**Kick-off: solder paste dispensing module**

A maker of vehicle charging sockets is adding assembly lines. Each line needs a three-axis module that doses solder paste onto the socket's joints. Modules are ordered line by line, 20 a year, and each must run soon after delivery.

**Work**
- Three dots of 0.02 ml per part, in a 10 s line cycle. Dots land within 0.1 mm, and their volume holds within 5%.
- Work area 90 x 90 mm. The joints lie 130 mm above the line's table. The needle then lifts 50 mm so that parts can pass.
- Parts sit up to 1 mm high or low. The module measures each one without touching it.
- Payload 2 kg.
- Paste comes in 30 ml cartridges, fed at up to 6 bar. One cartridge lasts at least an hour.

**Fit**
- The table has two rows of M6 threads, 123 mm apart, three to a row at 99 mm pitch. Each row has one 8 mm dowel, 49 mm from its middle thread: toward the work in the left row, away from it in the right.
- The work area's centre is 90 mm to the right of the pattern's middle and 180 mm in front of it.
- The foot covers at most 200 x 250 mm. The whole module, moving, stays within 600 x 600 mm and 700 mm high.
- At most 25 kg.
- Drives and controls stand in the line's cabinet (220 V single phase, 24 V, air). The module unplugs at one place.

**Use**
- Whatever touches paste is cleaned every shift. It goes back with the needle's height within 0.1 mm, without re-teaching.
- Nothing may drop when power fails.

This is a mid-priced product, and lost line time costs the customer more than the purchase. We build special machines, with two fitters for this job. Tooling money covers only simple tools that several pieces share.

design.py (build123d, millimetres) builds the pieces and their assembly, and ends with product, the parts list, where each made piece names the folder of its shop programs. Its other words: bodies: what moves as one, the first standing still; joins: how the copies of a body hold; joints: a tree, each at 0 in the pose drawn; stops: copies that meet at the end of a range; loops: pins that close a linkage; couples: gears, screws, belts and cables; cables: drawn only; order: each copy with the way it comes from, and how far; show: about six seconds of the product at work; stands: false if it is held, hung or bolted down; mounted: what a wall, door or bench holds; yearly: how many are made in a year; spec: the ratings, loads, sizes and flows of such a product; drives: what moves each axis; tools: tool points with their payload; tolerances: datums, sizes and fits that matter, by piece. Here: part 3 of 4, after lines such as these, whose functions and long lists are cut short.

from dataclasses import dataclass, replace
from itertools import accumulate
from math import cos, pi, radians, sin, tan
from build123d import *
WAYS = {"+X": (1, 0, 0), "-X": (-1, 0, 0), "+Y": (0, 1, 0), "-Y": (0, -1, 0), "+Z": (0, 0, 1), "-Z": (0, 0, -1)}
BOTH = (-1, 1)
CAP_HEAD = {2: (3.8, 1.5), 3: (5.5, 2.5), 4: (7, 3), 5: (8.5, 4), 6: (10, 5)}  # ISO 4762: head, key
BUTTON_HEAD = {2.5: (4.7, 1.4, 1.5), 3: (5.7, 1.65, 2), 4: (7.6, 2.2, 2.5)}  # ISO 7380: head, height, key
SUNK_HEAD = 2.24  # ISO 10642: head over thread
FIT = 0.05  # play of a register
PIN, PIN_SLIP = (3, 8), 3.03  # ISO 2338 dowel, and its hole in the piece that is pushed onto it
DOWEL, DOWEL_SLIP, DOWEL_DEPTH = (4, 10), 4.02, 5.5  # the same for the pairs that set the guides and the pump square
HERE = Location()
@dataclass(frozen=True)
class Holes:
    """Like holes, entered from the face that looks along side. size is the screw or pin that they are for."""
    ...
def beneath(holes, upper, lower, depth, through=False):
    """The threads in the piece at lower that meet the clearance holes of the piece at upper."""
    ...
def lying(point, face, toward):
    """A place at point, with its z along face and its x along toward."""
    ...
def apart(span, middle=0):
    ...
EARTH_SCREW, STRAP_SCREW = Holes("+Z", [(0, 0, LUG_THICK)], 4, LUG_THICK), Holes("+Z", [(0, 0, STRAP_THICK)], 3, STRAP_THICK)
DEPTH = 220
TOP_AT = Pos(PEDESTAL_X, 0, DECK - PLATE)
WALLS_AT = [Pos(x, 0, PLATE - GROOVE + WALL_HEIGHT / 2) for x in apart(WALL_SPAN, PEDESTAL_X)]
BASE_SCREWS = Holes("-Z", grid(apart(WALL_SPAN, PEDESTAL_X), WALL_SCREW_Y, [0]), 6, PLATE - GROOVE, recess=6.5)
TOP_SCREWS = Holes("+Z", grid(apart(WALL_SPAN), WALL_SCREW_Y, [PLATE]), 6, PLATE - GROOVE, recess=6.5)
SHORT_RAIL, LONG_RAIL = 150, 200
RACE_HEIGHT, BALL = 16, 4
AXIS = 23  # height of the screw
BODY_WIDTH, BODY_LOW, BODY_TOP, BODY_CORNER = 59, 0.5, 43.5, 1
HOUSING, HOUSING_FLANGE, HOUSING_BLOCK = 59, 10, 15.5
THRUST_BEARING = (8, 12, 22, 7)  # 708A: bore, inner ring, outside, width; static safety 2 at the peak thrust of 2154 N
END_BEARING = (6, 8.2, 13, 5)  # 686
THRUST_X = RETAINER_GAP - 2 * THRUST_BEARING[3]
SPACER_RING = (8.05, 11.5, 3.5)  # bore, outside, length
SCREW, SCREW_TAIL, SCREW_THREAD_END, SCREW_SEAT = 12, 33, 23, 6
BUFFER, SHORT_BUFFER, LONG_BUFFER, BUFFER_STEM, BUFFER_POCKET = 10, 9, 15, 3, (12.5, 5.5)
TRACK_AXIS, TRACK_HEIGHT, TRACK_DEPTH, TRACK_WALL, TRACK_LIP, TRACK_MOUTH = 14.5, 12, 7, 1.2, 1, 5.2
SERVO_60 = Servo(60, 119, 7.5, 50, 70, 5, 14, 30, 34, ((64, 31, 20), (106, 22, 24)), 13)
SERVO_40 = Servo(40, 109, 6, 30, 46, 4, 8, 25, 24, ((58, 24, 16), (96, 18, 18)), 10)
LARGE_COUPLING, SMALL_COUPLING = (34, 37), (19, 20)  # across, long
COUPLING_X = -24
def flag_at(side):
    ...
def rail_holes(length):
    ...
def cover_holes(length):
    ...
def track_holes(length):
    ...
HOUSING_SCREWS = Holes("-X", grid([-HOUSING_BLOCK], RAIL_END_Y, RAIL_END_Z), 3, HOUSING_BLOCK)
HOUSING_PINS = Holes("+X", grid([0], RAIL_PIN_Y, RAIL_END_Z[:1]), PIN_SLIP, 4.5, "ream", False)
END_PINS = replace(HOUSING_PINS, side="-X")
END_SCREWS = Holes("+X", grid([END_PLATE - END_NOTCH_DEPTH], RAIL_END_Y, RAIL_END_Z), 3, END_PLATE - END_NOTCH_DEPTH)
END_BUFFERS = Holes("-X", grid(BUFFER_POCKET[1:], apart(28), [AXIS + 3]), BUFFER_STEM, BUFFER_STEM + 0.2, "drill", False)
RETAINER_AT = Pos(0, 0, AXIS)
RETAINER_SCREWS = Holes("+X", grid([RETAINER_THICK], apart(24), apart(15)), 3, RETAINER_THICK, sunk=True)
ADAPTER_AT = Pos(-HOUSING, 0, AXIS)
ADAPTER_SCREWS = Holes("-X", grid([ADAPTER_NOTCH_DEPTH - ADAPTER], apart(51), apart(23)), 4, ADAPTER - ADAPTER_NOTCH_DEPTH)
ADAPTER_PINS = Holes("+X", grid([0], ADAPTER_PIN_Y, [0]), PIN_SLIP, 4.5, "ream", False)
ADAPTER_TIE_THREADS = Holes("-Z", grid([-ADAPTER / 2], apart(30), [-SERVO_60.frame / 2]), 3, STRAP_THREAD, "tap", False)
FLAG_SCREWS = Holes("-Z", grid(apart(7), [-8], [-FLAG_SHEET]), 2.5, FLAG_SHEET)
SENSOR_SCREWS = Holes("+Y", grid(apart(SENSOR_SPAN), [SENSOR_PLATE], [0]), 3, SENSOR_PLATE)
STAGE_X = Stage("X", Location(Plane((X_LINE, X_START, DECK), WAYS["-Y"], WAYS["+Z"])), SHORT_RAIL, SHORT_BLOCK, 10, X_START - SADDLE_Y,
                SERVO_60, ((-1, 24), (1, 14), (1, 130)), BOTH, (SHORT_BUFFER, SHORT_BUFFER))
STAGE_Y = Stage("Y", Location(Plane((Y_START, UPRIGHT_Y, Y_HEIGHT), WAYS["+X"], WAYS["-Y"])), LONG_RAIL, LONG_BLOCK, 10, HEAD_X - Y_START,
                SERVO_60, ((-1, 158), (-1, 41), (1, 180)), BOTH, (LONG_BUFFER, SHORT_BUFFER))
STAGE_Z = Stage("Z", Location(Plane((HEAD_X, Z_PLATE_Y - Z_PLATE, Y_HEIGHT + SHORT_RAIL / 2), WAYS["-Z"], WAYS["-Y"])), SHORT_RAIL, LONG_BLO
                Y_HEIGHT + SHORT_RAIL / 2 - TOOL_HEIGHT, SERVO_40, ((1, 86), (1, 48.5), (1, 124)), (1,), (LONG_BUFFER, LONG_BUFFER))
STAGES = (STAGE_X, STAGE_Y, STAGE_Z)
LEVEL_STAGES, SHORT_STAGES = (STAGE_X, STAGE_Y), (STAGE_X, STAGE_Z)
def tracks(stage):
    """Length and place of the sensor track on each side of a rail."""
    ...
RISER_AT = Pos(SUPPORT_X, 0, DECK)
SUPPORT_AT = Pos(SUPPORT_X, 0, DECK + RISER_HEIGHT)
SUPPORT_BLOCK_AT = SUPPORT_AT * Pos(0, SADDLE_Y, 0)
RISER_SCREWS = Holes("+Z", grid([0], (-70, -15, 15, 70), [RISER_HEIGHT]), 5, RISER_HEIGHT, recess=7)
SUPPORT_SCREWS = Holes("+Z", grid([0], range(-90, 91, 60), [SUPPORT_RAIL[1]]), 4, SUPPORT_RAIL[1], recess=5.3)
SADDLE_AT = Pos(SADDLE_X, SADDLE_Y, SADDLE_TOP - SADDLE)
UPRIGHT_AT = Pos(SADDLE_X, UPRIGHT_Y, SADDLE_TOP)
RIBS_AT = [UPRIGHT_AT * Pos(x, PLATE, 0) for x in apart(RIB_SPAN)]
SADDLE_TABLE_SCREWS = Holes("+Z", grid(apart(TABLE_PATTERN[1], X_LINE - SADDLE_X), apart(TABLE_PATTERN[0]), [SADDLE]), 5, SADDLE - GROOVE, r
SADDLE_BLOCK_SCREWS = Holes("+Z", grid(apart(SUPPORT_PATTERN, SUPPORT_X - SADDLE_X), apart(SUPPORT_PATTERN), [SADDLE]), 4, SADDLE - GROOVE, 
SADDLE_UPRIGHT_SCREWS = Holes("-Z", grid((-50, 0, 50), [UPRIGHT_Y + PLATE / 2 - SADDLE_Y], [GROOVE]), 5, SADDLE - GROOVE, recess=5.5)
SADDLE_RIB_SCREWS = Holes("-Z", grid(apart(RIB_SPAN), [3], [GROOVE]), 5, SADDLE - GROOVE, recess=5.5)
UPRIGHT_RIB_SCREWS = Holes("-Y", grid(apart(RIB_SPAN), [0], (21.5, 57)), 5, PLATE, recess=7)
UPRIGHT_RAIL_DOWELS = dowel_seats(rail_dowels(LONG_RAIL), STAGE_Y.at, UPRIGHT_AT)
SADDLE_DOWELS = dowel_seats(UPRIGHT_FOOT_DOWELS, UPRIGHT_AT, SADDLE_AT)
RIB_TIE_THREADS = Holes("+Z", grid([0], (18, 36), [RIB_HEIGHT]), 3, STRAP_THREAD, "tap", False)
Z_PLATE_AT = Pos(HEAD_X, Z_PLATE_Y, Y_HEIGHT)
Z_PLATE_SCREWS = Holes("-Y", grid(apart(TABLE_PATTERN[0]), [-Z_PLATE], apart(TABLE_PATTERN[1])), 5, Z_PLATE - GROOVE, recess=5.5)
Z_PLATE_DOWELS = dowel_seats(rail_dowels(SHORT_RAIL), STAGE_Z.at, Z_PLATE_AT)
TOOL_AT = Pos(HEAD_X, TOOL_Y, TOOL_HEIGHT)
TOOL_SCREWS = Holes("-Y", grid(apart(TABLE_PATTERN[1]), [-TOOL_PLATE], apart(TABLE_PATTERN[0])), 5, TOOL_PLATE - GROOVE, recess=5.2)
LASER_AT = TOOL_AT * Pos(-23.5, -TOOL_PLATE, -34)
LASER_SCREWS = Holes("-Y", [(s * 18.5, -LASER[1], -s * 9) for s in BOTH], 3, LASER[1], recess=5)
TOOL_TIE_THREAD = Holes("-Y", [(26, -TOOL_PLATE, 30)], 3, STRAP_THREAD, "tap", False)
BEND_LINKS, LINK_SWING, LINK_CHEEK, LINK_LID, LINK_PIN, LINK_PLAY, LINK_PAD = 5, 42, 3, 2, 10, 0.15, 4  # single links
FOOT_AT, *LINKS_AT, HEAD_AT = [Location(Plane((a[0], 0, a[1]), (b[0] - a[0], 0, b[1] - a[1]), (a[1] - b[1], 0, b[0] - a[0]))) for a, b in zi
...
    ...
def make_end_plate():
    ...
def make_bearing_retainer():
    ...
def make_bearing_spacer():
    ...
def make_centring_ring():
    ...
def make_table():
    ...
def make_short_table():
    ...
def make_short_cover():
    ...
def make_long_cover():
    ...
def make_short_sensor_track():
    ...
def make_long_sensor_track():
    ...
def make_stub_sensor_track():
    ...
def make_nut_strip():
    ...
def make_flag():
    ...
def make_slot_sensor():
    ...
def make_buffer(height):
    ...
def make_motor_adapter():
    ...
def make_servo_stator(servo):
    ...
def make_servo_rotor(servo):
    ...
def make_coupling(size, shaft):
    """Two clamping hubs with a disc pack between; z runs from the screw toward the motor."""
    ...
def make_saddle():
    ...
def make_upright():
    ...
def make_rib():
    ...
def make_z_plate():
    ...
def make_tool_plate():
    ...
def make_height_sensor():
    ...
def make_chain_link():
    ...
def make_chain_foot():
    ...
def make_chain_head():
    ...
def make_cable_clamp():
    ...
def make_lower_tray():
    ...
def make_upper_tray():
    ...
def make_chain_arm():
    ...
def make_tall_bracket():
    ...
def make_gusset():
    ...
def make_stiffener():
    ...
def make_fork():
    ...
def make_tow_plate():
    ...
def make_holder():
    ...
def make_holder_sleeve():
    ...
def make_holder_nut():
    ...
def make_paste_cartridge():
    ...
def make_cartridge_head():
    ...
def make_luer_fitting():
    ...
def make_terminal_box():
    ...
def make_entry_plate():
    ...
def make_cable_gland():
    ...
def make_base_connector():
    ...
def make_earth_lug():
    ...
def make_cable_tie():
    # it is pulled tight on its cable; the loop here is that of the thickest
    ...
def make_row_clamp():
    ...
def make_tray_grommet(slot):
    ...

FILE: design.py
def make_distributor():
    width, length, height = HUB
    with BuildPart() as hub:
        extrude(window(Plane.XY, (width, length, 2)), height)
        for y in (-12, 0, 12):  # M8 sockets
            round_x(8, apart(width + 4), y, height / 2)
        cut_holes(HUB_SCREWS)
    return hub.part


# ---------------------------------------------------------------- pump
def pump_square():
    return panel(Plane.XY, apart(PUMP_SQUARE), apart(PUMP_SQUARE))


def relief(thread, z):
    revolve(panel(Plane.XZ, ((thread[0] - RELIEF[1]) / 2, thread[0]), (z, z + RELIEF[0])), Axis.Z, mode=CUT)


def cradle_outline():
    return panel(Plane.XZ.offset(-PUMP_SQUARE / 2 - CRADLE), CRADLE_X, CRADLE_Z)


def make_pump_cradle():
    with BuildPart() as cradle:
        extrude(cradle_outline(), CRADLE + CRADLE_LIP)
        extrude(pump_square(), DEPTH, both=True, mode=CUT)
        cut_holes(CRADLE_SCREWS, CRADLE_DOWELS, CRADLE_PIN, PUMP_SCREWS)
    return cradle.part


def make_pump_housing():
    with BuildPart() as housing:
        turn(PUMP_OUTSIDE, PUMP_INSIDE)
        relief(CAP_THREAD, BARREL_END - RELIEF[0])
        extrude(pump_square(), DEPTH, both=True, mode=Mode.INTERSECT)
        cut_holes(HOUSING_TIES, *PUMP_PORTS, STATOR_KEY)
        with Locations(*BLEED.frames()):
            Cylinder(BLEED_SEAT[0] / 2, BLEED_SEAT[1], align=HANGING, mode=CUT)
    return housing.part


def make_seal_housing():
    with BuildPart() as housing:
        turn(SEAL_OUTSIDE, SEAL_INSIDE)
        extrude(pump_square(), DEPTH, both=True, mode=Mode.INTERSECT)
        cut_holes(SEAL_TIES, WEEP_HOLE, SEAL_MOUNT)
    return housing.part


def pump_slot():
    x, y, z = CRADLE_PIN.at[0]
    with BuildSketch(Plane.XZ.offset(-y)) as sketch:
        with Locations((x, z - SEAL_HOUSING)):
            SlotOverall(*PUMP_SLOT)
    return sketch.sketch


def make_bearing_housing():
    with BuildPart() as housing:
        turn(BEARING_OUTSIDE, BEARING_INSIDE)
        extrude(pump_square(), DEPTH, both=True, mode=Mode.INTERSECT)
        extrude(pump_slot(), PUMP_SLOT_DEPTH, mode=CUT)
        cut_holes(BEARING_TIES, BEARING_MOUNT)
    return housing.part


def lantern_window(plane):
    return window(plane, LANTERN_WINDOW, (0, LANTERN_WINDOW_Z))


def make_lantern():
    with BuildPart() as lantern:
        turn(LANTERN_OUTSIDE, LANTERN_INSIDE)
        relief(TUBE_THREAD, LANTERN)
        extrude(pump_square(), DEPTH, both=True, mode=Mode.INTERSECT)
        for plane in (Plane.XZ, Plane.YZ):
            extrude(lantern_window(plane), PUMP_SQUARE, both=True, mode=CUT)
        cut_holes(LANTERN_TIES, GEAR_SCREWS)
    return lantern.part


def make_drive_tube():
    with BuildPart() as tube:
        turn(TUBE_OUTSIDE, [*TUBE_INSIDE, (0, TUBE_INSIDE[-1][1]), (0, TUBE_LENGTH)])
        cut_holes(*TUBE_HOLES)
    return tube.part


def make_cap_nut():
    with BuildPart() as nut:
        turn(CAP_OUTSIDE, CAP_INSIDE)
        with PolarLocations((BARREL + FLUTE_CUTTER) / 2 - FLUTE_DEPTH, FLUTES):
            Cylinder(FLUTE_CUTTER / 2, FLUTE_TOP, align=STANDING, mode=CUT)
        for side in BOTH:  # spanner flats
            slab((side * CAP_FLATS / 2, side * BARREL), apart(BARREL), (0, CAP_FLAT_TOP), CUT)
    return nut.part


def make_end_piece():
    with BuildPart() as piece:
        turn(END_PIECE_OUTSIDE, END_PIECE_INSIDE)
        relief(SLEEVE_THREAD, SLEEVE_SEAT - RELIEF[0])
    return piece.part


def lock_groove():
    """One turn of one start of the Luer lock."""
    inner, root = LOCK_BORE / 2 - 0.2, LOCK_ROOT / 2
    mouth = LOCK_GROOVE / 2 + (root - inner) * tan(radians(LOCK_FLANK))
    with BuildPart() as groove:
        with BuildLine() as path:
            Helix(LOCK_LEAD, LOCK_LEAD, root)
        sweep(outline(Plane.XZ, [(inner, -mouth), (root, -LOCK_GROOVE / 2), (root, LOCK_GROOVE / 2), (inner, mouth)]), path.line, is_frenet=True)
    return groove.part


def make_needle_sleeve():
    width, depth = SLEEVE_GROOVE
    groove = lock_groove()
    with BuildPart() as sleeve:
        turn(SLEEVE_OUTSIDE, SLEEVE_INSIDE)
        for k in range(-2, 3):
            add(Pos(0, 0, k * LOCK_LEAD / 2) * groove, mode=CUT)
        for z in SLEEVE_GROOVES:
            revolve(panel(Plane.XZ, (SLEEVE / 2 - depth, SLEEVE), (z, z + width)), Axis.Z, mode=CUT)
    return sleeve.part


def make_pump_shaft():
    with BuildPart() as shaft:
        turn(SHAFT_OUTSIDE)
        cut_holes(SHAFT_PIN)
    return shaft.part


def make_pump_spacer():
    return make_ring(*PUMP_SPACER)


def twisted(sketch, pitch, turns, mode=Mode.ADD):
    """A section screwed along z, right-handed."""
    add(Solid.extrude_linear_with_rotation(sketch.face(), (0, 0, 0), (0, 0, pitch * turns), 360 * turns), mode=mode)


def make_pump_rotor():
    """Helix, flexible shank and head are one piece, which a cross pin drives both ways."""
    with BuildSketch() as section:
        with Locations((ECCENTRICITY, 0)):
            Circle(ROTOR / 2)
    low, top = ROTOR_HEAD_Z
    with BuildPart() as rotor:
        with Locations((ECCENTRICITY, 0, STATOR_Z)):  # the stator holds the helix off the pump's axis
            twisted(section.sketch, ROTOR_PITCH, ROTOR_TURNS)
        with BuildLine() as bend:
            Spline((0, 0, ROD_TOP), (ECCENTRICITY, 0, STATOR_Z + STATOR_LENGTH), tangents=[WAYS["-Z"]] * 2)
        sweep(disc(Plane.XY.offset(ROD_TOP), ROD), bend.line)
        turn([(ROD / 2, ROD_TOP), (ROTOR_HEAD / 2, low), (ROTOR_HEAD / 2, top)])
        round_z(PUMP_SHAFT + 0.03, (SHAFT_END - 0.3, top), CUT)
        cut_holes(Holes("+Y", [(0, ROTOR_HEAD / 2, CROSS_PIN_Z)], CROSS_PIN[0], ROTOR_HEAD, "ream"))
    return rotor.part


def stator_keyway():
    slab((STATOR / 2 - 1.6, STATOR), apart(KEY_PIN[0] + 0.1), (STATOR_LENGTH - 10, STATOR_LENGTH), CUT)


def make_stator_sleeve():
    with BuildPart() as sleeve:
        round_z(STATOR - FIT, (STATOR_LIP, STATOR_LENGTH - STATOR_LIP))
        round_z(STATOR_LINING, (0, STATOR_LENGTH), CUT)
        stator_keyway()
    return sleeve.part


def make_pump_stator():
    with BuildSketch() as section:
        SlotCenterToCenter(4 * ECCENTRICITY, ROTOR - 0.1)  # tight on the rotor
    with BuildPart() as stator:
        round_z(STATOR_LINING, (0, STATOR_LENGTH))
        for zs in ((0, STATOR_LIP), (STATOR_LENGTH - STATOR_LIP, STATOR_LENGTH)):
            round_z(STATOR - 1, zs)
        stator_keyway()
        twisted(section.sketch, 2 * ROTOR_PITCH, ROTOR_TURNS / 2, CUT)
    return stator.part


def make_bleed_screw():
    with BuildPart() as screw:
        turn(BLEED_OUTSIDE)
        relief(BLEED_THREAD, -RELIEF[0])
        cut_holes(BLEED_WAY, BLEED_PORT, BLEED_DIMPLE)
    return screw.part


def make_lip_seal():
    shaft, seat = PUMP_SHAFT / 2, PUMP_SEAT / 2  # as fitted: lip and rim are sold a few tenths tight
    with BuildPart() as seal:
        turn([(shaft + 0.7, 0), (shaft + 1.2, 2.5), (seat - 1, 2.5), (seat - 1, 0), (seat, 0), (seat, SEAL_WIDTH)], [(shaft, 0), (shaft, 0.8), (shaft + 0.4, SEAL_WIDTH)])
    return seal.part


def jaws(z, count):
    with BuildSketch(Plane.XY.offset(z)) as sketch:
        with PolarLocations(0, count):
            Polygon((0, 0), (JAW_HUB, -JAW_HUB * tan(radians(24))), (JAW_HUB, JAW_HUB * tan(radians(24))), align=None)
        Circle(JAW_HUB / 2, mode=Mode.INTERSECT)
        Circle(PUMP_SHAFT / 2 + 0.2, mode=CUT)
    return sketch.sketch


def make_jaw_hub():
    with BuildPart() as hub:
        round_z(JAW_HUB, (0, JAW_BODY))
        extrude(jaws(JAW_BODY, 2), JAW_GAP - 0.3)
        round_z(PUMP_SHAFT, (0, JAW_BODY), CUT)
        slab(apart(0.5), (0, JAW_HUB), (0, JAW_BODY), CUT)  # clamping slit
    return hub.part


def make_coupling_star():
    with BuildPart() as star:
        round_z(JAW_HUB - 0.2, (0, JAW_GAP))
        extrude(jaws(0, 4), JAW_GAP, mode=CUT)
    return star.part

GEAR_THREADS = beneath(GEAR_SCREWS, HERE, Pos(0, 0, LANTERN + LANTERN_SPIGOT), 4.8)


def make_gear_motor():
    with BuildPart() as motor:
        round_z(GEAR_MOTOR - 1, (0, GEAR_MOTOR_LENGTH))
        for zs in ((0, 32), (33, 74), (75, GEAR_MOTOR_LENGTH)):  # planetary gear, motor, encoder
            round_z(GEAR_MOTOR, zs)
        round_z(GEAR_PILOT - 0.02, (-2, 0))
        round_z(GEAR_SHAFT + 0.06, (-2, 10), CUT)
        round_z(14, (9.9, 14.1), CUT)
        cut_holes(GEAR_THREADS)
    return motor.part


def make_gear_motor_shaft():
    with BuildPart() as shaft:
        round_z(GEAR_SHAFT, (-GEAR_SHAFT_LENGTH, 10))
        round_z(13, (10, 14))  # planet carrier
    return shaft.part


def make_pump_plug():
    with BuildPart() as plug:
        round_z(PLUG_THREAD[0], (-6, 0))
        extrude(hexagon(14), 4.5)
        round_z(11.5, (0, 10))
        round_z(8.5, (5, 10), CUT)
        with PolarLocations(2.6, 8):
            round_z(0.8, (5, 9.5))
    return plug.part


def make_inlet_fitting():
    with BuildPart() as fitting:
        round_z(INLET_THREAD[0], (-5, 0))
        extrude(hexagon(12), 8)
        round_z(11.5, (8, 13))
        round_z(8.5, (13, 15))
        round_z(12, (15, FITTING_LENGTH))  # release collar
        round_z(4, (-5, FITTING_LENGTH), CUT)
        round_z(6, (4, FITTING_LENGTH), CUT)
    return fitting.part


def make_needle():
    hub, tip = -NEEDLE_HUB_LENGTH, -NEEDLE_HUB_LENGTH - NEEDLE_LENGTH
    cone = CAP_Z + LUER_Z - NEEDLE_Z
    with BuildPart() as needle:
        turn([(NEEDLE / 2, tip), (NEEDLE / 2, hub), (NEEDLE_HUB / 2 - 0.3, hub), (NEEDLE_HUB / 2, 0)],
             [(0.7, tip), (0.7, hub + 2), *[((LUER_TIP + LUER_TAPER * (z - cone)) / 2, z) for z in (cone - 3, 0)]])
        with BuildSketch():  # two lugs
            Circle(LUER_LUGS / 2)
            Rectangle(LUER_LUGS + 1, NEEDLE_LUG[0], mode=Mode.INTERSECT)
            Circle(NEEDLE_HUB / 2 - 0.5, mode=CUT)
        extrude(amount=-NEEDLE_LUG[1])
    return needle.part


# ---------------------------------------------------------------- standard parts
def shank(m, length):
    return [(0.38 * m, -length), (m / 2, 0.12 * m - length)]


def cap_screw(m, length):
    head, key = CAP_HEAD[m]
    with BuildPart() as screw:
        turn([*shank(m, length), (m / 2, 0), (head / 2, 0), (head / 2, 0.9 * m), (head / 2 - 0.08 * m, m)])
        extrude(hexagon(key, m), -0.55 * m, mode=CUT)
    return screw.part


def button_screw(m, length):
    head, height, key = BUTTON_HEAD[m]
    with BuildPart() as screw:
        with BuildSketch(Plane.XZ):
            with BuildLine():
                Polyline((0.65 * key, height), (0, height), (0, -length), *shank(m, length), (m / 2, 0), (head / 2, 0), (head / 2, 0.15 * height))
                RadiusArc((head / 2, 0.15 * height), (0.65 * key, height), -0.6 * head)
            make_face()
        revolve(axis=Axis.Z)
        extrude(hexagon(key, height), -0.6 * height, mode=CUT)
    return screw.part


def sunk_screw(m, length):
    head = SUNK_HEAD * m
    with BuildPart() as screw:
        turn([*shank(m, length), (m / 2, (m - head) / 2), (head / 2, 0)])
        extrude(hexagon(BUTTON_HEAD[m][2]), -0.44 * m, mode=CUT)
    return screw.part


def dowel(d, length):
    with BuildPart() as pin:
        round_z(d, (0, length))
        chamfer(pin.edges().filter_by(GeomType.CIRCLE), d / 10)
    return pin.part


def hex_nut(m, flats, height):
    with BuildPart() as nut:
        extrude(hexagon(flats), height)
        round_z(m, (0, height), CUT)
    return nut.part


def inner_ring(bearing):
    return make_ring(bearing[0], bearing[1], bearing[3])


def outer_ring(bearing):
    return make_ring(bearing[1] + 0.06, bearing[2], bearing[3])


def o_ring(bore, cord):
    with BuildPart() as ring:
        Torus((bore + cord) / 2, cord / 2)
    return ring.part


# ---------------------------------------------------------------- where the copies stand
def seated(*pairs):
    return [at * seat for at, holes in pairs for seat in holes.seats()]


SENSORS_AT = [s.on_side(side, x, TRACK_DEPTH) for s in STAGES for side, x in s.sensors]
FLAGS_AT = [s.table * flag_at(side) for s in STAGES for side in s.flags]
BUFFERS = [(length, seat) for s in STAGES for length, pair in zip(s.buffers, ((s.table, s.block.buffers), (s.end, END_BUFFERS))) for seat in seated(pair)]
COUPLINGS_AT = [s.at * lying((COUPLING_X, 0, AXIS), "-X", "+Y") for s in STAGES]
TRACKS = [pair for s in STAGES for pair in tracks(s)]
Z_MOTOR_AT = STAGE_Z.motor * Rot(-90, 0, 0)
GEAR_MOTOR_AT = PUMP_AT * Pos(0, 0, TUBE_Z + LANTERN_SPIGOT)
LOCK_NUT, CHAIN_NUT, TRAY_NUT = (8, 13, 4), (4, 7, 3.2), (3, 5.5, 2.4)  # ISO 4035 and ISO 4032: thread, flats, height
TRAY_NUTS_AT = [X_TRAY_AT * f for f in X_TRAY_HUB_BOLTS.frames(THIN + TRAY_NUT[2])]
EARTH_NUTS_AT = [LUGS_AT[n] * Pos(0, 0, -sheet - CHAIN_NUT[2]) for n, sheet in ((0, THIN), (2, THICK), (3, THIN))]
CHAIN_NUTS_AT = [at * f for at, holes in ((X_TRAY_AT, X_TRAY_BOLTS), (ARM_AT, ARM_BOLTS), (TOW_AT, TOW_BOLTS), (Y_TRAY_AT, REAR_BOLTS)) for f in holes.frames(holes.depth + CHAIN_NUT[2])]
PINS_AT = [at * f for s in STAGES for at, holes in ((s.at, HOUSING_PINS), (s.end, END_PINS)) for f in holes.frames(PIN[1] / 2)]
DOWELS_AT = [at * f for at, holes in ((TOP_AT, TOP_DOWELS[0]), (UPRIGHT_AT, UPRIGHT_RAIL_DOWELS), (Z_PLATE_AT, Z_PLATE_DOWELS), (TOP_AT, TOP_DOWELS[1]), (SADDLE_AT, SADDLE_DOWELS),
                                      (TOOL_AT, TOOL_DOWELS)) for f in holes.frames(DOWEL[1] / 2)]
STRAPS_AT = [at * lying(point, holes.side, toward) for at, holes, toward in (
    (STAGE_X.at * ADAPTER_AT, ADAPTER_TIE_THREADS, "-X"), (STAGE_Y.at * ADAPTER_AT, ADAPTER_TIE_THREADS, "-Y"), (RIBS_AT[0], RIB_TIE_THREADS, "+Y"),
    (BRACKET_AT, SHELF_TIE_THREADS, "+X"), (TOP_AT, TOP_TIE_THREAD, "+X"), (TOOL_AT, TOOL_TIE_THREAD, "-X")) for point in holes.at]
CAP, BUTTON, SUNK = "ISO4762", "ISO7380", "ISO10642"
SCREWS = {  # standard, thread, length, seats; all go in with thread locker
    "Wall screw": (CAP, 6, 16, seated((HERE, BASE_SCREWS), (TOP_AT, TOP_SCREWS))),
    "Riser screw": (CAP, 5, 25, seated((RISER_AT, RISER_SCREWS))),
    "Support screw": (CAP, 4, 16, seated((SUPPORT_AT, SUPPORT_SCREWS))),
    "Stage screw": (CAP, 5, 12, seated(*[(s.at, rail_holes(s.rail)) for s in STAGES])),
    "Housing screw": (CAP, 3, 20, seated(*[(s.at, HOUSING_SCREWS) for s in STAGES])),
    "Retainer screw": (SUNK, 3, 8, seated(*[(s.at * RETAINER_AT, RETAINER_SCREWS) for s in STAGES])),
    "End screw": (CAP, 3, 12, seated(*[(s.end, END_SCREWS) for s in STAGES])),
    "Table screw": (CAP, 4, 10, seated(*[(s.table, s.block.screws) for s in STAGES])),
    "Cover screw": (BUTTON, 3, 6, seated(*[(s.at * Pos(s.rail / 2, 0, BODY_TOP), cover_holes(s.rail)) for s in STAGES])),
    "Track screw": (BUTTON, 2.5, 5, seated(*[(at, track_holes(length)) for length, at in TRACKS])),
    "Sensor screw": (BUTTON, 3, 6, seated(*[(at, SENSOR_SCREWS) for at in SENSORS_AT])),
    "Flag screw": (BUTTON, 2.5, 5, seated(*[(at, FLAG_SCREWS) for at in FLAGS_AT])),
    "Adapter screw": (CAP, 4, 16, seated(*[(s.at * ADAPTER_AT, ADAPTER_SCREWS) for s in LEVEL_STAGES])),
    "Large motor screw": (CAP, 5, 16, seated(*[(s.motor, SERVO_60.holes) for s in LEVEL_STAGES])),
    "Small motor screw": (CAP, 4, 12, seated((Z_MOTOR_AT, SERVO_40.holes))),
    "Upright screw": (CAP, 5, 12, seated((SADDLE_AT, SADDLE_UPRIGHT_SCREWS), (SADDLE_AT, SADDLE_RIB_SCREWS))),
    "Rib screw": (CAP, 5, 16, seated((UPRIGHT_AT, UPRIGHT_RIB_SCREWS))),
    "Saddle screw": (CAP, 5, 12, seated((SADDLE_AT, SADDLE_TABLE_SCREWS))),
    "Runner screw": (CAP, 4, 10, seated((SADDLE_AT, SADDLE_BLOCK_SCREWS))),
    "Z plate screw": (CAP, 5, 12, seated((Z_PLATE_AT, Z_PLATE_SCREWS))),
    "Tool plate screw": (CAP, 5, 10, seated((TOOL_AT, TOOL_SCREWS))),
    "Laser screw": (CAP, 3, 20, seated((LASER_AT, LASER_SCREWS))),
    "Lower tray screw": (BUTTON, 4, 8, seated((X_TRAY_AT, X_TRAY_SCREWS))),
    "Upper tray screw": (BUTTON, 4, 8, seated((Y_TRAY_AT, Y_TRAY_SCREWS))),
    "Box screw": (SUNK, 3, 8, seated((X_TRAY_AT, BOX_SCREWS))),
    "Connector screw": (CAP, 3, 10, seated((SOCKET_AT, SOCKET_SCREWS), (ENTRY_AT, ENTRY_SCREWS))),
    "Earth screw": (BUTTON, 4, 8, seated(*[(at, EARTH_SCREW) for at in LUGS_AT])),
    "Cable tie screw": (BUTTON, 3, 6, seated(*[(at, STRAP_SCREW) for at in STRAPS_AT])),
    "Row clamp screw": (CAP, 3, 16, seated(*[(at, ROW_SCREWS) for at in ROW_CLAMPS_AT])),
    "Distributor screw": (CAP, 3, 20, seated(*[(at, HUB_SCREWS) for at in HUBS_AT[:2]])),
    "Short distributor screw": (CAP, 3, 16, seated((HUBS_AT[2], HUB_SCREWS))),
    "Arm screw": (CAP, 4, 10, seated((ARM_AT, ARM_SCREWS))),
    "Bracket screw": (CAP, 4, 10, seated((BRACKET_AT, BRACKET_SCREWS))),
    "Shelf screw": (BUTTON, 3, 6, seated((FORK_AT, FORK_SCREWS), (TOW_AT, TOW_SCREWS))),
    "Chain foot screw": (BUTTON, 4, 12, seated(*[(at * FOOT_AT, FOOT_SCREWS) for at in CHAINS_AT])),
    "Chain head screw": (BUTTON, 4, 12, seated(*[(at * HEAD_AT, HEAD_SCREWS) for at in CHAINS_AT])),
    "Long tie screw": (CAP, 3, 35, seated((PUMP_AT, HOUSING_TIES))),
    "Short tie screw": (CAP, 3, 20, seated((PUMP_AT * Pos(0, 0, LANTERN_Z), LANTERN_TIES))),
    "Lantern screw": (CAP, 2, 12, seated((PUMP_AT * Pos(0, 0, LANTERN_Z), GEAR_SCREWS))),
    "Pump screw": (BUTTON, 4, 12, seated((PUMP_AT, PUMP_SCREWS))),
    "Cradle screw": (CAP, 4, 12, seated((PUMP_AT, CRADLE_SCREWS))),
}


def each(piece, places):
    return [place * piece for place in places]


def screws(name):
    standard, m, length, seats = SCREWS[name]
    return each({CAP: cap_screw, BUTTON: button_screw, SUNK: sunk_screw}[standard](m, length), seats)


def in_pump(z):
    return PUMP_AT * Pos(0, 0, z)


if __name__ == "__main__":
    thrust_seats = [s.on_axis(THRUST_X + k * THRUST_BEARING[3]) for s in STAGES for k in (0, 1)]
    pump_seats = [in_pump(BEARINGS_Z + k * PUMP_BEARING[3]) for k in (1, 0)]
    assembly = Compound(children=[
        HERE * make_base_plate(),  # Base plate-1
        *each(make_wall(), WALLS_AT),  # Wall
        TOP_AT * make_top_plate(),  # Top plate-1
        RISER_AT * make_riser(),  # Riser-1
        SUPPORT_AT * make_support_rail(),  # Support rail-1
        SUPPORT_BLOCK_AT * make_support_block(),  # Support block-1
        STAGE_X.at * make_guide_rail(STAGE_X),  # X guide rail-1
        STAGE_Y.at * make_guide_rail(STAGE_Y),  # Y guide rail-1
        STAGE_Z.at * make_guide_rail(STAGE_Z),  # Z guide rail-1
        STAGE_X.table * make_guide_block(STAGE_X),  # X guide block-1
        STAGE_Y.table * make_guide_block(STAGE_Y),  # Y guide block-1
        STAGE_Z.table * make_guide_block(STAGE_Z),  # Z guide block-1
        STAGE_X.on_axis(0) * make_ball_screw(STAGE_X),  # X ball screw-1
        STAGE_Y.on_axis(0) * make_ball_screw(STAGE_Y),  # Y ball screw-1
        STAGE_Z.on_axis(0) * make_ball_screw(STAGE_Z),  # Z ball screw-1
        *each(make_coupling_housing(), [s.at for s in STAGES]),  # Coupling housing
        *each(outer_ring(THRUST_BEARING), thrust_seats),  # Fixed bearing outer ring
        *each(inner_ring(THRUST_BEARING), thrust_seats),  # Fixed bearing inner ring
        *each(make_bearing_retainer(), [s.at * RETAINER_AT for s in STAGES]),  # Bearing retainer
        *each(make_bearing_spacer(), [s.on_axis(THRUST_X - SPACER_RING[2]) for s in STAGES]),  # Bearing spacer
        *each(hex_nut(*LOCK_NUT), [s.on_axis(THRUST_X - SPACER_RING[2]) * Rot(180, 0, 0) for s in STAGES]),  # Lock nut
        *each(make_end_plate(), [s.end for s in STAGES]),  # End plate
        *each(outer_ring(END_BEARING), [s.on_axis(s.rail) for s in STAGES]),  # Floating bearing outer ring
        *each(inner_ring(END_BEARING), [s.on_axis(s.rail) for s in STAGES]),  # Floating bearing inner ring
        *each(dowel(*PIN), PINS_AT),  # Stage dowel
        *each(dowel(*DOWEL), DOWELS_AT),  # Datum dowel
        *each(make_buffer(SHORT_BUFFER), [at for length, at in BUFFERS if length == SHORT_BUFFER]),  # Buffer
        *each(make_buffer(LONG_BUFFER), [at for length, at in BUFFERS if length == LONG_BUFFER]),  # Long buffer
        STAGE_X.table * make_short_table(),  # Short table-1
        *each(make_table(), [STAGE_Y.table, STAGE_Z.table]),  # Table
        *each(make_short_cover(), [s.at * Pos(s.rail / 2, 0, BODY_TOP) for s in SHORT_STAGES]),  # Short cover
        STAGE_Y.at * Pos(LONG_RAIL / 2, 0, BODY_TOP) * make_long_cover(),  # Long cover-1
        *each(make_short_sensor_track(), [at for length, at in TRACKS if length == SHORT_RAIL]),  # Short sensor track
        tracks(STAGE_Y)[0][1] * make_long_sensor_track(),  # Long sensor track-1
        tracks(STAGE_Y)[1][1] * make_stub_sensor_track(),  # Stub sensor track-1
        *each(make_nut_strip(), [at * Pos(0, -TRACK_LIP, 0) for at in SENSORS_AT]),  # Nut strip
        *each(make_slot_sensor(), SENSORS_AT),  # Slot sensor
        *each(make_flag(), FLAGS_AT),  # Flag
        *each(make_coupling(LARGE_COUPLING, SERVO_60.shaft), COUPLINGS_AT[:2]),  # Large coupling
        COUPLINGS_AT[2] * make_coupling(SMALL_COUPLING, SERVO_40.shaft),  # Small coupling-1
        *each(make_motor_adapter(), [s.at * ADAPTER_AT for s in LEVEL_STAGES]),  # Motor adapter
        *each(dowel(*PIN), [s.at * ADAPTER_AT * f for s in LEVEL_STAGES for f in ADAPTER_PINS.frames(PIN[1] / 2)]),  # Adapter dowel
        STAGE_Z.on_axis(-HOUSING) * make_centring_ring(),  # Centring ring-1
        *each(make_servo_stator(SERVO_60), [s.motor for s in LEVEL_STAGES]),  # Large servo stator
        *each(make_servo_rotor(SERVO_60), [s.motor for s in LEVEL_STAGES]),  # Large servo rotor
        Z_MOTOR_AT * make_servo_stator(SERVO_40),  # Small servo stator-1
        Z_MOTOR_AT * make_servo_rotor(SERVO_40),  # Small servo rotor-1
        SADDLE_AT * make_saddle(),  # Saddle-1
        UPRIGHT_AT * make_upright(),  # Upright-1
        *each(make_rib(), RIBS_AT),  # Rib
        Z_PLATE_AT * make_z_plate(),  # Z plate-1
        TOOL_AT * make_tool_plate(),  # Tool plate-1
        LASER_AT * make_height_sensor(),  # Height sensor-1
        X_TRAY_AT * make_lower_tray(),  # Lower tray-1
        Y_TRAY_AT * make_upper_tray(),  # Upper tray-1
        ARM_AT * make_chain_arm(),  # Chain arm-1
        *each(make_chain_foot(), [at * FOOT_AT for at in CHAINS_AT]),  # Chain foot
        *each(make_chain_link(), [at * link for at in CHAINS_AT for link in LINKS_AT]),  # Chain link
        *each(make_chain_head(), [at * HEAD_AT for at in CHAINS_AT]),  # Chain head
        *each(hex_nut(*CHAIN_NUT), CHAIN_NUTS_AT),  # Chain nut
        BRACKET_AT * make_tall_bracket(),  # Tall bracket-1
        GUSSET_AT * make_gusset(),  # Gusset-1
        STIFFENER_AT * make_stiffener(),  # Stiffener-1
        TOW_AT * make_tow_plate(),  # Tow plate-1
        FORK_AT * make_fork(),  # Fork-1
        FORK_AT * Pos(0, 0, THICK) * make_holder(),  # Holder-1
        FORK_AT * Pos(0, 0, -HOLDER_SLEEVE[2]) * make_holder_sleeve(),  # Holder sleeve-1
        FORK_AT * Location((0, 0, -HOLDER_SLEEVE[2] - HOLDER_NUT_HEIGHT), (0, 0, HOLDER_NUT_TURN)) * make_holder_nut(),  # Holder nut-1
        SOCKET_AT * make_base_connector(),  # Base connector-1
        BOX_AT * make_terminal_box(),  # Terminal box-1
        ENTRY_AT * make_entry_plate(),  # Entry plate-1
        *each(make_cable_gland(), seated((BOX_AT, BOX_GLANDS))),  # Cable gland
        *each(make_distributor(), HUBS_AT),  # Distributor
        *each(hex_nut(*TRAY_NUT), TRAY_NUTS_AT),  # Tray nut
        *each(make_earth_lug(), LUGS_AT),  # Earth lug
        *each(hex_nut(*CHAIN_NUT), EARTH_NUTS_AT),  # Earth nut
        *each(make_cable_tie(), STRAPS_AT),  # Cable tie
        *each(make_row_clamp(), ROW_CLAMPS_AT),  # Row clamp
        X_TRAY_AT * X_TRAY_SLOT_AT * make_tray_grommet(X_TRAY_SLOT),  # Long tray grommet-1
        Y_TRAY_AT * Pos(*Y_TRAY_SLOT_AT) * make_tray_grommet(Y_TRAY_SLOT),  # Tray grommet-1
        *each(make_cable_clamp(), [at * end for at in CHAINS_AT for end in CLAMPS_AT]),  # Cable clamp
        CARTRIDGE_AT * make_paste_cartridge(),  # Paste cartridge-1
        CARTRIDGE_AT * Pos(0, 0, CARTRIDGE_FLANGE) * make_cartridge_head(),  # Cartridge head-1
        CARTRIDGE_AT * Pos(0, 0, -CARTRIDGE_LENGTH) * make_luer_fitting(),  # Luer fitting-1
        PUMP_AT * make_pump_cradle(),  # Pump cradle-1
        PUMP_AT * CRADLE_PIN.frames(CRADLE_PIN.depth)[0] * dowel(*PIN),  # Cradle dowel-1
        PUMP_AT * make_pump_housing(),  # Pump housing-1
        PUMP_AT * make_seal_housing(),  # Seal housing-1
        in_pump(SEAL_HOUSING) * make_bearing_housing(),  # Bearing housing-1
        in_pump(LANTERN_Z) * make_lantern(),  # Lantern-1
        in_pump(TUBE_Z) * make_drive_tube(),  # Drive tube-1
        in_pump(TUBE_Z + TUBE_LENGTH) * make_pump_plug(),  # Pump plug-1
        GEAR_MOTOR_AT * make_gear_motor(),  # Gear motor-1
        GEAR_MOTOR_AT * make_gear_motor_shaft(),  # Gear motor shaft-1
        *each(make_jaw_hub(), [in_pump(JAW_Z), in_pump(JAW_Z + 2 * JAW_BODY + JAW_GAP) * Rot(180, 0, 90)]),  # Jaw hub
        in_pump(JAW_Z + JAW_BODY) * make_coupling_star(),  # Coupling star-1
        *each(outer_ring(PUMP_BEARING), pump_seats),  # Pump bearing outer ring
        *each(inner_ring(PUMP_BEARING), pump_seats),  # Pump bearing inner ring
        in_pump(JAW_Z - PUMP_SPACER[2]) * make_pump_spacer(),  # Pump spacer-1
        PUMP_AT * make_pump_shaft(),  # Pump shaft-1
        *each(make_lip_seal(), [in_pump(k * SEAL_WIDTH - GLAND_BOSS) for k in (1, 0)]),  # Lip seal
        in_pump(-GLAND_BOSS - GLAND_GAP / 2) * o_ring(13, 1.25),  # Housing O-ring-1
        PUMP_AT * SHAFT_PIN.frames((PUMP_SHAFT + CROSS_PIN[1]) / 2)[0] * dowel(*CROSS_PIN),  # Cross pin-1
        PUMP_AT * make_pump_rotor(),  # Pump rotor-1
        in_pump(STATOR_Z) * make_pump_stator(),  # Pump stator-1
        in_pump(STATOR_Z) * make_stator_sleeve(),  # Stator sleeve-1
        PUMP_AT * STATOR_KEY.frames(3.8)[0] * dowel(*KEY_PIN),  # Stator dowel-1
        in_pump(CAP_Z) * make_end_piece(),  # End piece-1
        in_pump(CAP_Z) * make_cap_nut(),  # Cap nut-1
        in_pump(SLEEVE_Z) * make_needle_sleeve(),  # Needle sleeve-1
        in_pump(NEEDLE_Z) * Rot(0, 0, NEEDLE_TURN) * make_needle(),  # Needle-1
        PUMP_AT * INLET.frames()[0] * make_inlet_fitting(),  # Inlet fitting-1
        PUMP_AT * BLEED.frames()[0] * make_bleed_screw(),  # Bleed screw-1
        PUMP_AT * BLEED.frames(BLEED_SEAT[1] / 2)[0] * o_ring(BLEED.size, 1.25),  # Bleed O-ring-1
        *screws("Wall screw"),  # Wall screw
        *screws("Riser screw"),  # Riser screw
        *screws("Support screw"),  # Support screw
        *screws("Stage screw"),  # Stage screw
        *screws("Housing screw"),  # Housing screw
        *screws("Retainer screw"),  # Retainer screw
        *screws("End screw"),  # End screw
        *screws("Table screw"),  # Table screw
        *screws("Cover screw"),  # Cover screw
        *screws("Track screw"),  # Track screw
        *screws("Sensor screw"),  # Sensor screw
        *screws("Flag screw"),  # Flag screw
        *screws("Adapter screw"),  # Adapter screw
        *screws("Large motor screw"),  # Large motor screw
        *screws("Small motor screw"),  # Small motor screw
        *screws("Upright screw"),  # Upright screw
        *screws("Rib screw"),  # Rib screw
        *screws("Saddle screw"),  # Saddle screw
        *screws("Runner screw"),  # Runner screw
        *screws("Z plate screw"),  # Z plate screw
        *screws("Tool plate screw"),  # Tool plate screw
        *screws("Laser screw"),  # Laser screw
        *screws("Lower tray screw"),  # Lower tray screw
        *screws("Box screw"),  # Box screw
        *screws("Upper tray screw"),  # Upper tray screw
        *screws("Connector screw"),  # Connector screw
        *screws("Distributor screw"),  # Distributor screw
        *screws("Short distributor screw"),  # Short distributor screw
        *screws("Earth screw"),  # Earth screw
        *screws("Cable tie screw"),  # Cable tie screw
        *screws("Row clamp screw"),  # Row clamp screw
        *screws("Arm screw"),  # Arm screw
        *screws("Bracket screw"),  # Bracket screw
        *screws("Shelf screw"),  # Shelf screw
        *screws("Chain foot screw"),  # Chain foot screw
        *screws("Chain head screw"),  # Chain head screw
        *screws("Long tie screw"),  # Long tie screw
        *screws("Short tie screw"),  # Short tie screw
        *screws("Lantern screw"),  # Lantern screw
        *screws("Pump screw"),  # Pump screw
        *screws("Cradle screw"),  # Cradle screw
    ])


# ---------------------------------------------------------------- product
def names(piece, count=1, lot=0):
    """The copies of a piece in the given lot of count."""
    return [f"{piece}-{lot * count + k + 1}" for k in range(count)]


def one(*pieces):
    return [f"{piece}-1" for piece in pieces]


def every(*kinds):
    return [copy for kind in kinds for copy in names(kind, len(SCREWS[kind][3]))]


def ties(count, lot):
    return names("Cable tie", count, lot), names("Cable tie screw", count, lot)


def earthing(n):
    return names("Earth lug", 1, n), names("Earth screw", 1, n)


def threads(*tables):
    return [{"male": False, "d": h.size, "pitch": h.pitch, "from": list(p), "to": list(Vector(p) - Vector(WAYS[h.side]) * h.depth)} for h in tables for p in h.at]


def axial_thread(male, size, start, end):
    return {"male": male, "d": size[0], "pitch": size[1], "from": [0, 0, start], "to": [0, 0, end]}


def made(material, finish, *pieces, **more):
    return {piece: {"folder": piece.lower().replace(" ", "_"), "material": material, "finish": finish, **more} for piece in pieces}


def bought(what, material, finish, **more):
    return {"bought": what, "material": material, "finish": finish, **more}


def put(copies, way=None, travel=40, **more):
    return {"put": copies, **({"from": WAYS[way] if isinstance(way, str) else way, "travel": travel} if way else {}), **more}


def put_each(lots, way):
    return [put(copies, way, 15) for copies in lots]

ALUMINIUM, STAINLESS, SHEET_STEEL, HARD_STEEL = "aluminium 6061-T6", "stainless steel 316", "steel DC01", "bearing steel 100Cr6"
CLEAR, GREY, BLUE, BLACK, GREEN = (f"{colour} anodised" for colour in ("#f2f0f4", "#c4bec6", "#0e80bc", "#36343a", "#dcf5cc"))
MOTOR_GREY, CHAIN_GREY = "#d0d6f2 paint", "#8e8890 plastic"
LARGE_SERVO = "AC servo motor, 60 frame, 220 V 400 W 1.27 N m 3000 rpm, 17 bit absolute encoder"
SMALL_SERVO = "AC servo motor, 40 frame, 220 V 100 W 0.318 N m 3000 rpm, 17 bit absolute encoder, 24 V brake 0.32 N m"
FIXED_BEARING = "angular contact ball bearing 708A, 8 x 22 x 7, 30 degrees, C 3.35 kN, C0 1.45 kN, in matched pairs DF, light preload"
PUMP_MOTOR = "DC gear motor 22 mm, 24 V 6 W, planetary 64:1, 0.3 N m 120 rpm, with encoder"
ENERGY_CHAIN = "closed energy chain 70 x 43, pitch 46, with end brackets"
JAW_COUPLING = "jaw coupling size 5, 10 x 15, with clamp hubs, bores 5, 0.5 N m"
PUMP_STATOR = "progressive cavity pump stator 14 x 24, 0.05 ml a turn"

pieces = {
    **made(ALUMINIUM, CLEAR, "Base plate", "Wall", "Top plate", "Riser", "Saddle", "Upright", "Rib", "Z plate", "Tool plate", "Pump cradle"),
    **made(ALUMINIUM, CLEAR, "Terminal box", threads=threads(BOX_GLANDS)),
    **made(ALUMINIUM, GREY, "Coupling housing", "End plate", "Table", "Short table", "Motor adapter", "Centring ring"),
    **made("aluminium 7075-T6", GREY, "Bearing retainer"),
    **made("aluminium 6063-T6", GREY, "Short cover", "Long cover", "Short sensor track", "Long sensor track", "Stub sensor track"),
    **made("stainless steel 303", "stainless steel", "Bearing spacer", "Pump spacer"),
    **made(SHEET_STEEL, "zinc steel", "Nut strip", "Flag"),
    **made(SHEET_STEEL, "#eee8f0 paint", "Lower tray", "Upper tray"),
    **made("structural steel S355", "#eee8f0 paint", "Chain arm", "Tall bracket", "Gusset", "Stiffener", "Tow plate", "Fork"),
    **made(ALUMINIUM, GREEN, "Holder", threads=[axial_thread(True, HOLDER_THREAD, -HOLDER_STEM, HOLDER_THREAD_END)]),
    **made(ALUMINIUM, GREEN, "Holder nut", threads=[axial_thread(False, HOLDER_THREAD, 0, HOLDER_NUT_HEIGHT)]),
    **made(ALUMINIUM, GREEN, "Holder sleeve"),
    **made(ALUMINIUM, BLUE, "Pump housing", threads=[axial_thread(True, CAP_THREAD, NOSE_END + 4.5, BARREL_END - 1.5), *threads(INLET, BLEED)]),
    **made(ALUMINIUM, BLACK, "Seal housing", "Bearing housing"),
    **made(ALUMINIUM, BLUE, "Lantern", threads=[axial_thread(True, TUBE_THREAD, LANTERN + LANTERN_SPIGOT, LANTERN + 1.5)]),
    **made(ALUMINIUM, BLUE, "Drive tube", threads=[axial_thread(False, TUBE_THREAD, 0, TUBE_INSIDE[1][1]), *threads(TUBE_HOLES[1])]),
    **made(ALUMINIUM, BLACK, "Cap nut", threads=[axial_thread(False, CAP_THREAD, CAP_NUT, CAP_NUT - CAP_THREAD_DEPTH)]),
    **made(ALUMINIUM, BLUE, "Needle sleeve", threads=[axial_thread(False, SLEEVE_THREAD, SLEEVE_LENGTH, SLEEVE_LENGTH - SLEEVE_THREAD_DEPTH)]),
    **made("acetal (POM)", "black plastic", "End piece", threads=[axial_thread(True, SLEEVE_THREAD, LUER_Z + LUER_LENGTH, SLEEVE_SEAT - RELIEF[0])]),
    **made("acetal (POM)", "white plastic", "Bleed screw", threads=[axial_thread(True, BLEED_THREAD, -BLEED_LENGTH, -RELIEF[0])]),
    **made(STAINLESS, "stainless steel", "Pump shaft"),
    "Support rail": bought("profile rail guide EG15, 220 long, with block", HARD_STEEL, "steel", grams=270),
    "Support block": bought("profile rail guide EG15, 220 long, with block", HARD_STEEL, "steel", grams=150, threads=threads(SUPPORT_BLOCK_THREADS)),
    "Fixed bearing outer ring": bought(FIXED_BEARING, HARD_STEEL, "steel", grams=9),
    "Fixed bearing inner ring": bought(FIXED_BEARING, HARD_STEEL, "steel", grams=3),
    **{f"{use} bearing {ring} ring": {"bought": f"BEARING {size}"} for use, size in (("Floating", 686), ("Pump", 685)) for ring in ("outer", "inner")},
    "Lock nut": {"bought": "ISO4035 M8x1"},  # the fine thread of this thin nut is ISO 8675; it is set with thread locker
    "Tray nut": {"bought": "ISO4032 M3"},
    "Chain nut": {"bought": "ISO4032 M4"},
    "Stage dowel": {"bought": "ISO2338 3x8"},
    "Adapter dowel": {"bought": "ISO2338 3x8"},
    "Stator dowel": {"bought": "ISO2338 2x4"},
    "Datum dowel": {"bought": "ISO2338 4x10"},
    "Cradle dowel": {"bought": "ISO2338 3x8"},
    "Cross pin": {"bought": "ISO2338 2x8", "material": STAINLESS},
    "Buffer": bought("push-in urethane buffer 10 x 9, 90 Shore A", "TPU", "black rubber", grams=0.9),
    "Long buffer": bought("push-in urethane buffer 10 x 15, 90 Shore A", "TPU", "black rubber", grams=1.4),
    "Slot sensor": bought("slot photo sensor 24 V 0.5 W, 5 mm slot, with plug, as home or limit switch", "PBT-GF30", "#b8b4bc plastic", grams=4),
    "Large coupling": bought("disc coupling 34 x 37 with clamp hubs, bores 6 and 14, 5 N m", ALUMINIUM, "aluminium", grams=70),
    "Small coupling": bought("disc coupling 19 x 20 with clamp hubs, bores 6 and 8, 1 N m", ALUMINIUM, "aluminium", grams=12),
    "Large servo stator": bought(LARGE_SERVO, "aluminium A380", MOTOR_GREY, grams=1000),
    "Large servo rotor": bought(LARGE_SERVO, "steel C45", "steel", grams=300),
    "Small servo stator": bought(SMALL_SERVO, "aluminium A380", MOTOR_GREY, grams=460),
    "Small servo rotor": bought(SMALL_SERVO, "steel C45", "steel", grams=100),
    "Height sensor": bought("laser triangulation height sensor 24 V 1 W, 65 to 135 mm", "aluminium A380", "#ccc8e6 paint", grams=35),  # the needle ends 113 under it
    "Chain foot": bought(ENERGY_CHAIN, "PA6-GF30", CHAIN_GREY, grams=90),
    "Chain link": bought(ENERGY_CHAIN, "PA6-GF30", CHAIN_GREY, grams=42),
    "Chain head": bought(ENERGY_CHAIN, "PA6-GF30", CHAIN_GREY, grams=55),
    "Base connector": bought("keyed modular bulkhead connector, size 10 B: 12 poles 250 V 10 A, 36 signal poles, air, earth", "aluminium A380", "grey paint", grams=160),
    "Entry plate": bought("screw-on cable entry plate 80 x 26 with strain relief, IP54, for ten cables of 4 to 6", "PA6-GF30", "black plastic", grams=10),
    "Cable gland": {"bought": "GLAND M12"},
    "Earth lug": bought("serrated flag ring terminal M4, crimped on a running lead of 2.5 mm2", "copper", "zinc steel", grams=1),
    "Earth nut": {"bought": "ISO4032 M4"},
    "Cable tie": bought("cable tie with a mounting head for M3", "PA6", "black plastic", grams=0.3),
    "Row clamp": bought("screw-on strain relief block for six cables of 4 to 6", "TPU", "black rubber", grams=6),
    "Long tray grommet": bought("edge grommet for a 20 x 57.5 slot in 2 mm sheet", "rubber EPDM", "black rubber", grams=1),
    "Tray grommet": bought("edge grommet for a 20 x 39 slot in 2 mm sheet", "rubber EPDM", "black rubber", grams=1),
    "Cable clamp": bought(ENERGY_CHAIN, "rubber EPDM", "black rubber", grams=14),
    "Paste cartridge": bought("solder paste cartridge 30 cc with piston and Luer lock, 7 bar", "PP", "#e4e8ec plastic", grams=115),
    "Cartridge head": bought("twist-on air head for a 30 cc cartridge, with O-ring, for 4 mm tube", "acetal (POM)", "#e4e8ec plastic", grams=14),
    "Luer fitting": bought("female Luer lock to push-in fitting for 6 mm tube", "PP", "#e4e8ec plastic", grams=2),
    "Distributor": bought("passive M8 sensor distributor 24 V 2 A", "PBT-GF30", "black plastic", grams=25),
    "Gear motor": bought(PUMP_MOTOR, "steel C45", "steel", grams=135, threads=threads(GEAR_THREADS)),
    "Gear motor shaft": bought(PUMP_MOTOR, "steel C45", "steel", grams=8),
    "Pump plug": bought("keyed M12 panel plug, 8 poles, 30 V 2 A", "PA6-GF30", "black plastic", grams=8, threads=[axial_thread(True, PLUG_THREAD, 0, -6)]),
    "Jaw hub": bought(JAW_COUPLING, ALUMINIUM, "aluminium", grams=1),
    "Coupling star": bought(JAW_COUPLING, "TPU", "red plastic", grams=0.2),
    "Lip seal": bought("rotary shaft lip seal 5 x 11 x 4, UHMW polyethylene", "HDPE", "white plastic", grams=0.3),
    "Housing O-ring": {"bought": "ORING 13x1.25", "material": "rubber FKM"},
    "Bleed O-ring": {"bought": "ORING 8x1.25", "material": "rubber FKM"},
    "Pump rotor": bought("progressive cavity pump rotor with flexible shank, whirled in one piece and matched to the stator, 0.05 ml a turn", STAINLESS, "stainless steel", grams=7),
    "Pump stator": bought(PUMP_STATOR, "rubber FKM", "black rubber", grams=2),
    "Stator sleeve": bought(PUMP_STATOR, STAINLESS, "stainless steel", grams=15),
    "Needle": bought("Luer lock dispensing needle, 15 gauge x 13", "stainless steel 304", "stainless steel", grams=1),
    "Inlet fitting": bought("push-in fitting G1/8 for 6 mm tube", STAINLESS, "chrome", grams=10, threads=[axial_thread(True, INLET_THREAD, 0, -5)]),
    **{name: {"bought": f"{standard} M{m}x{length}"} for name, (standard, m, length, _) in SCREWS.items()},
}
for s in STAGES:
    guide = f"U-rail ball screw guide, size 60, {s.rail} long: rail, sealed block {s.block.length} long with integral nut, ground screw {SCREW} x {s.lead}"
    pieces[f"{s.name} guide rail"] = bought(guide, HARD_STEEL, "#c4bec6 steel", grams=round(5.9 * s.rail), threads=threads(*rail_threads(s)))
    pieces[f"{s.name} guide block"] = bought(guide, HARD_STEEL, "steel", grams=round(6 * s.block.length), threads=threads(s.block.threads))
    pieces[f"{s.name} ball screw"] = bought(guide, HARD_STEEL, "steel", grams=round(0.9 * s.rail), threads=[axial_thread(True, (THRUST_BEARING[0], 1), -SCREW_THREAD_END, -15)])

bodies = {
    "frame": one("Base plate"),
    "saddle": one("Saddle", "Support block", "Upright", "Chain arm", "Upper tray", "Tray grommet") + names("Rib", 2)
    + every("Upright screw", "Rib screw", "Saddle screw", "Runner screw", "Arm screw", "Upper tray screw")
    + sum((*ties(2, 1), *ties(2, 2), *earthing(2), *earthing(3)), names("Datum dowel", 2, 4) + names("Earth nut", 3)[1:]),
    "column": one("Z plate", "Tall bracket", "Gusset", "Stiffener", "Tow plate", "Fork", "Holder", "Holder sleeve", "Holder nut", "Paste cartridge", "Cartridge head", "Luer fitting")
    + every("Z plate screw", "Bracket screw", "Shelf screw", "Row clamp screw") + sum((*ties(2, 3), *earthing(4)), names("Row clamp", 2)),
    "head": one("Tool plate", "Height sensor", "Pump cradle", "Pump housing", "Seal housing", "Bearing housing", "Lantern", "Drive tube", "Pump plug", "Gear motor", "Housing O-ring",
                "Pump stator", "Stator sleeve", "Stator dowel", "End piece", "Cap nut", "Needle sleeve", "Needle", "Inlet fitting", "Bleed screw", "Bleed O-ring")
    + names("Pump bearing outer ring", 2) + names("Lip seal", 2) + every("Tool plate screw", "Laser screw", "Long tie screw", "Short tie screw", "Lantern screw", "Pump screw", "Cradle screw")
    + sum(ties(1, 9), names("Datum dowel", 2, 5) + one("Cradle dowel")),
    "pump rotor": one("Pump shaft", "Gear motor shaft", "Coupling star", "Pump spacer", "Cross pin", "Pump rotor") + names("Jaw hub", 2) + names("Pump bearing inner ring", 2),
}
joins = [["Gusset-1", "Tall bracket-1", "weld"], ["Stiffener-1", "Gusset-1", "weld"],  # TIG fillets
         ["Centring ring-1", "Coupling housing-3", "glue"],  # retaining compound
         ["Cross pin-1", "Pump shaft-1", "press"], ["Cradle dowel-1", "Pump cradle-1", "press"],
         ["Needle-1", "End piece-1", "press"],  # the Luer cone
         ["Jaw hub-1", "Pump shaft-1", "clamp"], ["Jaw hub-2", "Gear motor shaft-1", "clamp"], ["Stator dowel-1", "Pump housing-1", "press"],
         ["Cartridge head-1", "Paste cartridge-1", "press"],  # its O-ring grips the bore, and a quarter turn hooks it under the ears
         ["Luer fitting-1", "Paste cartridge-1", "press"],  # a Luer cone, drawn up by half a turn of its lock
         ["Paste cartridge-1", "Holder-1", "rests"], ["Tray grommet-1", "Upper tray-1", "snap"], ["Long tray grommet-1", "Lower tray-1", "snap"],
         *[[seal, "Seal housing-1", "press"] for seal in names("Lip seal", 2)]]
joints, stops, couples, drives, loops, stage_steps = [], [], [], [], [], []
CARRIERS = ("frame", "saddle", "column", "head")
STAGE_TRACKS = (names("Short sensor track", 2), one("Long sensor track", "Stub sensor track"), names("Short sensor track", 2, 1))
STAGE_COVERS = ("Short cover-1", "Long cover-1", "Short cover-2")
STAGE_TABLES = ("Short table-1", "Table-1", "Table-2")
STAGE_BUFFERS = ((names("Buffer", 2), names("Buffer", 2, 1)), (names("Long buffer", 2), names("Buffer", 2, 2)), (names("Long buffer", 2, 1), names("Long buffer", 2, 2)))
MOTOR_RPM, SCREW_EFFICIENCY, OVERLOAD = 3000, 0.9, 3

for k, s in enumerate(STAGES):
    def own(piece, count=1):
        return names(piece, count, k)

    large = s.servo is SERVO_60
    rail, block, screw = ([f"{s.name} {part}-1"] for part in ("guide rail", "guide block", "ball screw"))
    stator, rotor, coupling = (own(f"Large {part}") if large else one(f"Small {part}") for part in ("servo stator", "servo rotor", "coupling"))
    flags, flag_screws = own("Flag", 2)[:len(s.flags)], own("Flag screw", 4)[:2 * len(s.flags)]
    outers, inners, pins = own("Fixed bearing outer ring", 2), own("Fixed bearing inner ring", 2), own("Stage dowel", 4)
    table, (table_buffers, end_buffers) = STAGE_TABLES[k], STAGE_BUFFERS[k]
    hub_screws = own("Distributor screw", 2) if large else every("Short distributor screw")
    motor_mount = [own("Adapter dowel", 2), own("Motor adapter"), own("Adapter screw", 4)] if large else [one("Centring ring")]
    motor_screws = own("Large motor screw", 4) if large else every("Small motor screw")
    ahead, back, up, down = s.way(1, 0, 0), s.way(-1, 0, 0), s.way(0, 0, 1), s.way(0, 0, -1)
    fixed, moving, turning = CARRIERS[k], CARRIERS[k + 1], f"{s.name} screw"

    bodies[fixed] += [*rail, *stator, *outers, *end_buffers, *pins, *sum(motor_mount, motor_screws), *STAGE_TRACKS[k], STAGE_COVERS[k], *own("Coupling housing"), *own("Bearing retainer"),
                      *own("End plate"), *own("Floating bearing outer ring"), *own("Nut strip", 3), *own("Slot sensor", 3), *own("Sensor screw", 6), *own("Distributor"), *hub_screws,
                      *own("Datum dowel", 2), *[copy for kind in ("Stage", "Housing", "Retainer", "End", "Cover", "Track") for copy in own(f"{kind} screw", 4)]]
    bodies[moving] += [*block, *flags, *flag_screws, table, *table_buffers, *own("Table screw", 4)]
    bodies[turning] = [*screw, *rotor, *coupling, *inners, *own("Floating bearing inner ring"), *own("Bearing spacer"), *own("Lock nut")]
    joins += [[*coupling, *screw, "clamp"], [*coupling, *rotor, "clamp"], [*own("Floating bearing inner ring"), *screw, "press"],
              *[[buffer, table, "press"] for buffer in table_buffers], *[[buffer, *own("End plate"), "press"] for buffer in end_buffers]]
    joints += [{"name": s.name, "type": "slide", "on": fixed, "moves": moving, "at": s.point(s.table_x, 0, RACE_HEIGHT), "axis": ahead, "range": s.travel},
               {"name": turning, "type": "hinge", "on": fixed, "moves": turning, "at": s.point(-THRUST_BEARING[3], 0, AXIS), "axis": ahead}]
    stops += [{"joint": s.name, "at": end, "between": pair} for end, pair in zip(s.travel, (table_buffers[:1] + own("Coupling housing"), block + end_buffers[:1]))]
    couples.append({"follows": turning, "drive": s.name, "ratio": -360 / s.lead, "between": [*screw, *block], "unit": True})
    thrust = int(2000 * pi * SCREW_EFFICIENCY * (1.27 if large else 0.318) / s.lead)
    drives.append({"joint": s.name, "by": [*stator, *rotor], "rated": thrust, "peak": OVERLOAD * thrust, "speed": MOTOR_RPM / 60 * s.lead, "brake": not large})

    sides = []
    for n, side in enumerate(BOTH):
        sides += [put([STAGE_TRACKS[k][n]], s.way(0, side, 0)), put(own("Track screw", 4)[2 * n:2 * n + 2], s.way(0, side, 0))]
    for n in (1, 0, 2):
        out = s.way(0, s.sensors[n][0], 0)
        sides += [put(names("Nut strip", 1, 3 * k + n), ahead, s.rail), put(names("Slot sensor", 1, 3 * k + n), out), put(names("Sensor screw", 2, 3 * k + n), out)]
    if s.buffers[1] == LONG_BUFFER:  # a long pair stands over the rail's far screws, and goes in after them
        end_steps, late_steps = [put(own("End plate"), ahead)], [put(end_buffers, path=[s.way(-10, 0, 0), s.way(0, 0, 40)])]
    else:
        end_steps, late_steps = [{"group": f"{s.name} end", "steps": [put(own("End plate")), put(end_buffers, back)]}, put([f"@{s.name} end"], ahead)], []
    # The fixed bearings stay in their pair and go in face to face: the wide faces of the outer rings bear on the shoulder and the retainer
    stage_steps.append([
        {"group": f"{s.name} stage", "steps": [
            put(rail + block + screw), *sides, put(pins[:2], back, 10), put(pins[2:], ahead, 10),
            {"group": f"{s.name} housing", "steps": [put(own("Coupling housing")), *[put([outer, inner], ahead, 20) for outer, inner in zip(outers, inners)],
                                                     put(own("Bearing retainer"), ahead), put(own("Retainer screw", 4), ahead)]},
            put([f"@{s.name} housing"], back, 50),
            *[put(own("Housing screw", 4)[2 * n:2 * n + 2], path=[s.way(-22, 0, 0), s.way(0, 30 * side, 0)]) for n, side in enumerate(BOTH)],
            put(own("Bearing spacer"), back, 60), put(own("Lock nut"), back, 60), put(own("Floating bearing outer ring") + own("Floating bearing inner ring"), ahead),
            *end_steps, put(own("End screw", 4), ahead),
            {"group": f"{s.name} table", "steps": [put([table]), put(table_buffers, back), put(flags, down), put(flag_screws, down)]},
            put([f"@{s.name} table"], up), put(own("Table screw", 4), up),
            put(coupling, back, 50), *[put(copies, back) for copies in motor_mount], put(stator + rotor, back), put(motor_screws, back, 130)]},  # then the coupling's clamps
        put(own("Datum dowel", 2), up, 15), put([f"@{s.name} stage"], up, 80), put(own("Stage screw", 4), up, 70), *late_steps, put([STAGE_COVERS[k]], up), put(own("Cover screw", 4), up)])

# The rotor's helix spins with the shaft and orbits against it, 0.4 off this axis; here it turns as one with the shaft
joints.append({"name": "pump", "type": "hinge", "on": "head", "moves": "pump rotor", "at": [PUMP_X, PUMP_Y, PUMP_Z + BEARINGS_Z + PUMP_BEARING[3]], "axis": WAYS["+Z"]})
drives.append({"joint": "pump", "by": one("Gear motor", "Gear motor shaft"), "rated": 0.3, "peak": 0.45, "speed": 720})

# A chain is laid at radius 75, and its links stop at radius 65. The two pins at each end of the bend roll into it and out of it;
# the three in its middle, which stay in the bend, and those on the tray are held at their angle
# Its links and clamps go in with the lids open and the cheeks sprung over the pins
LINK_BEND = 180 / BEND_LINKS
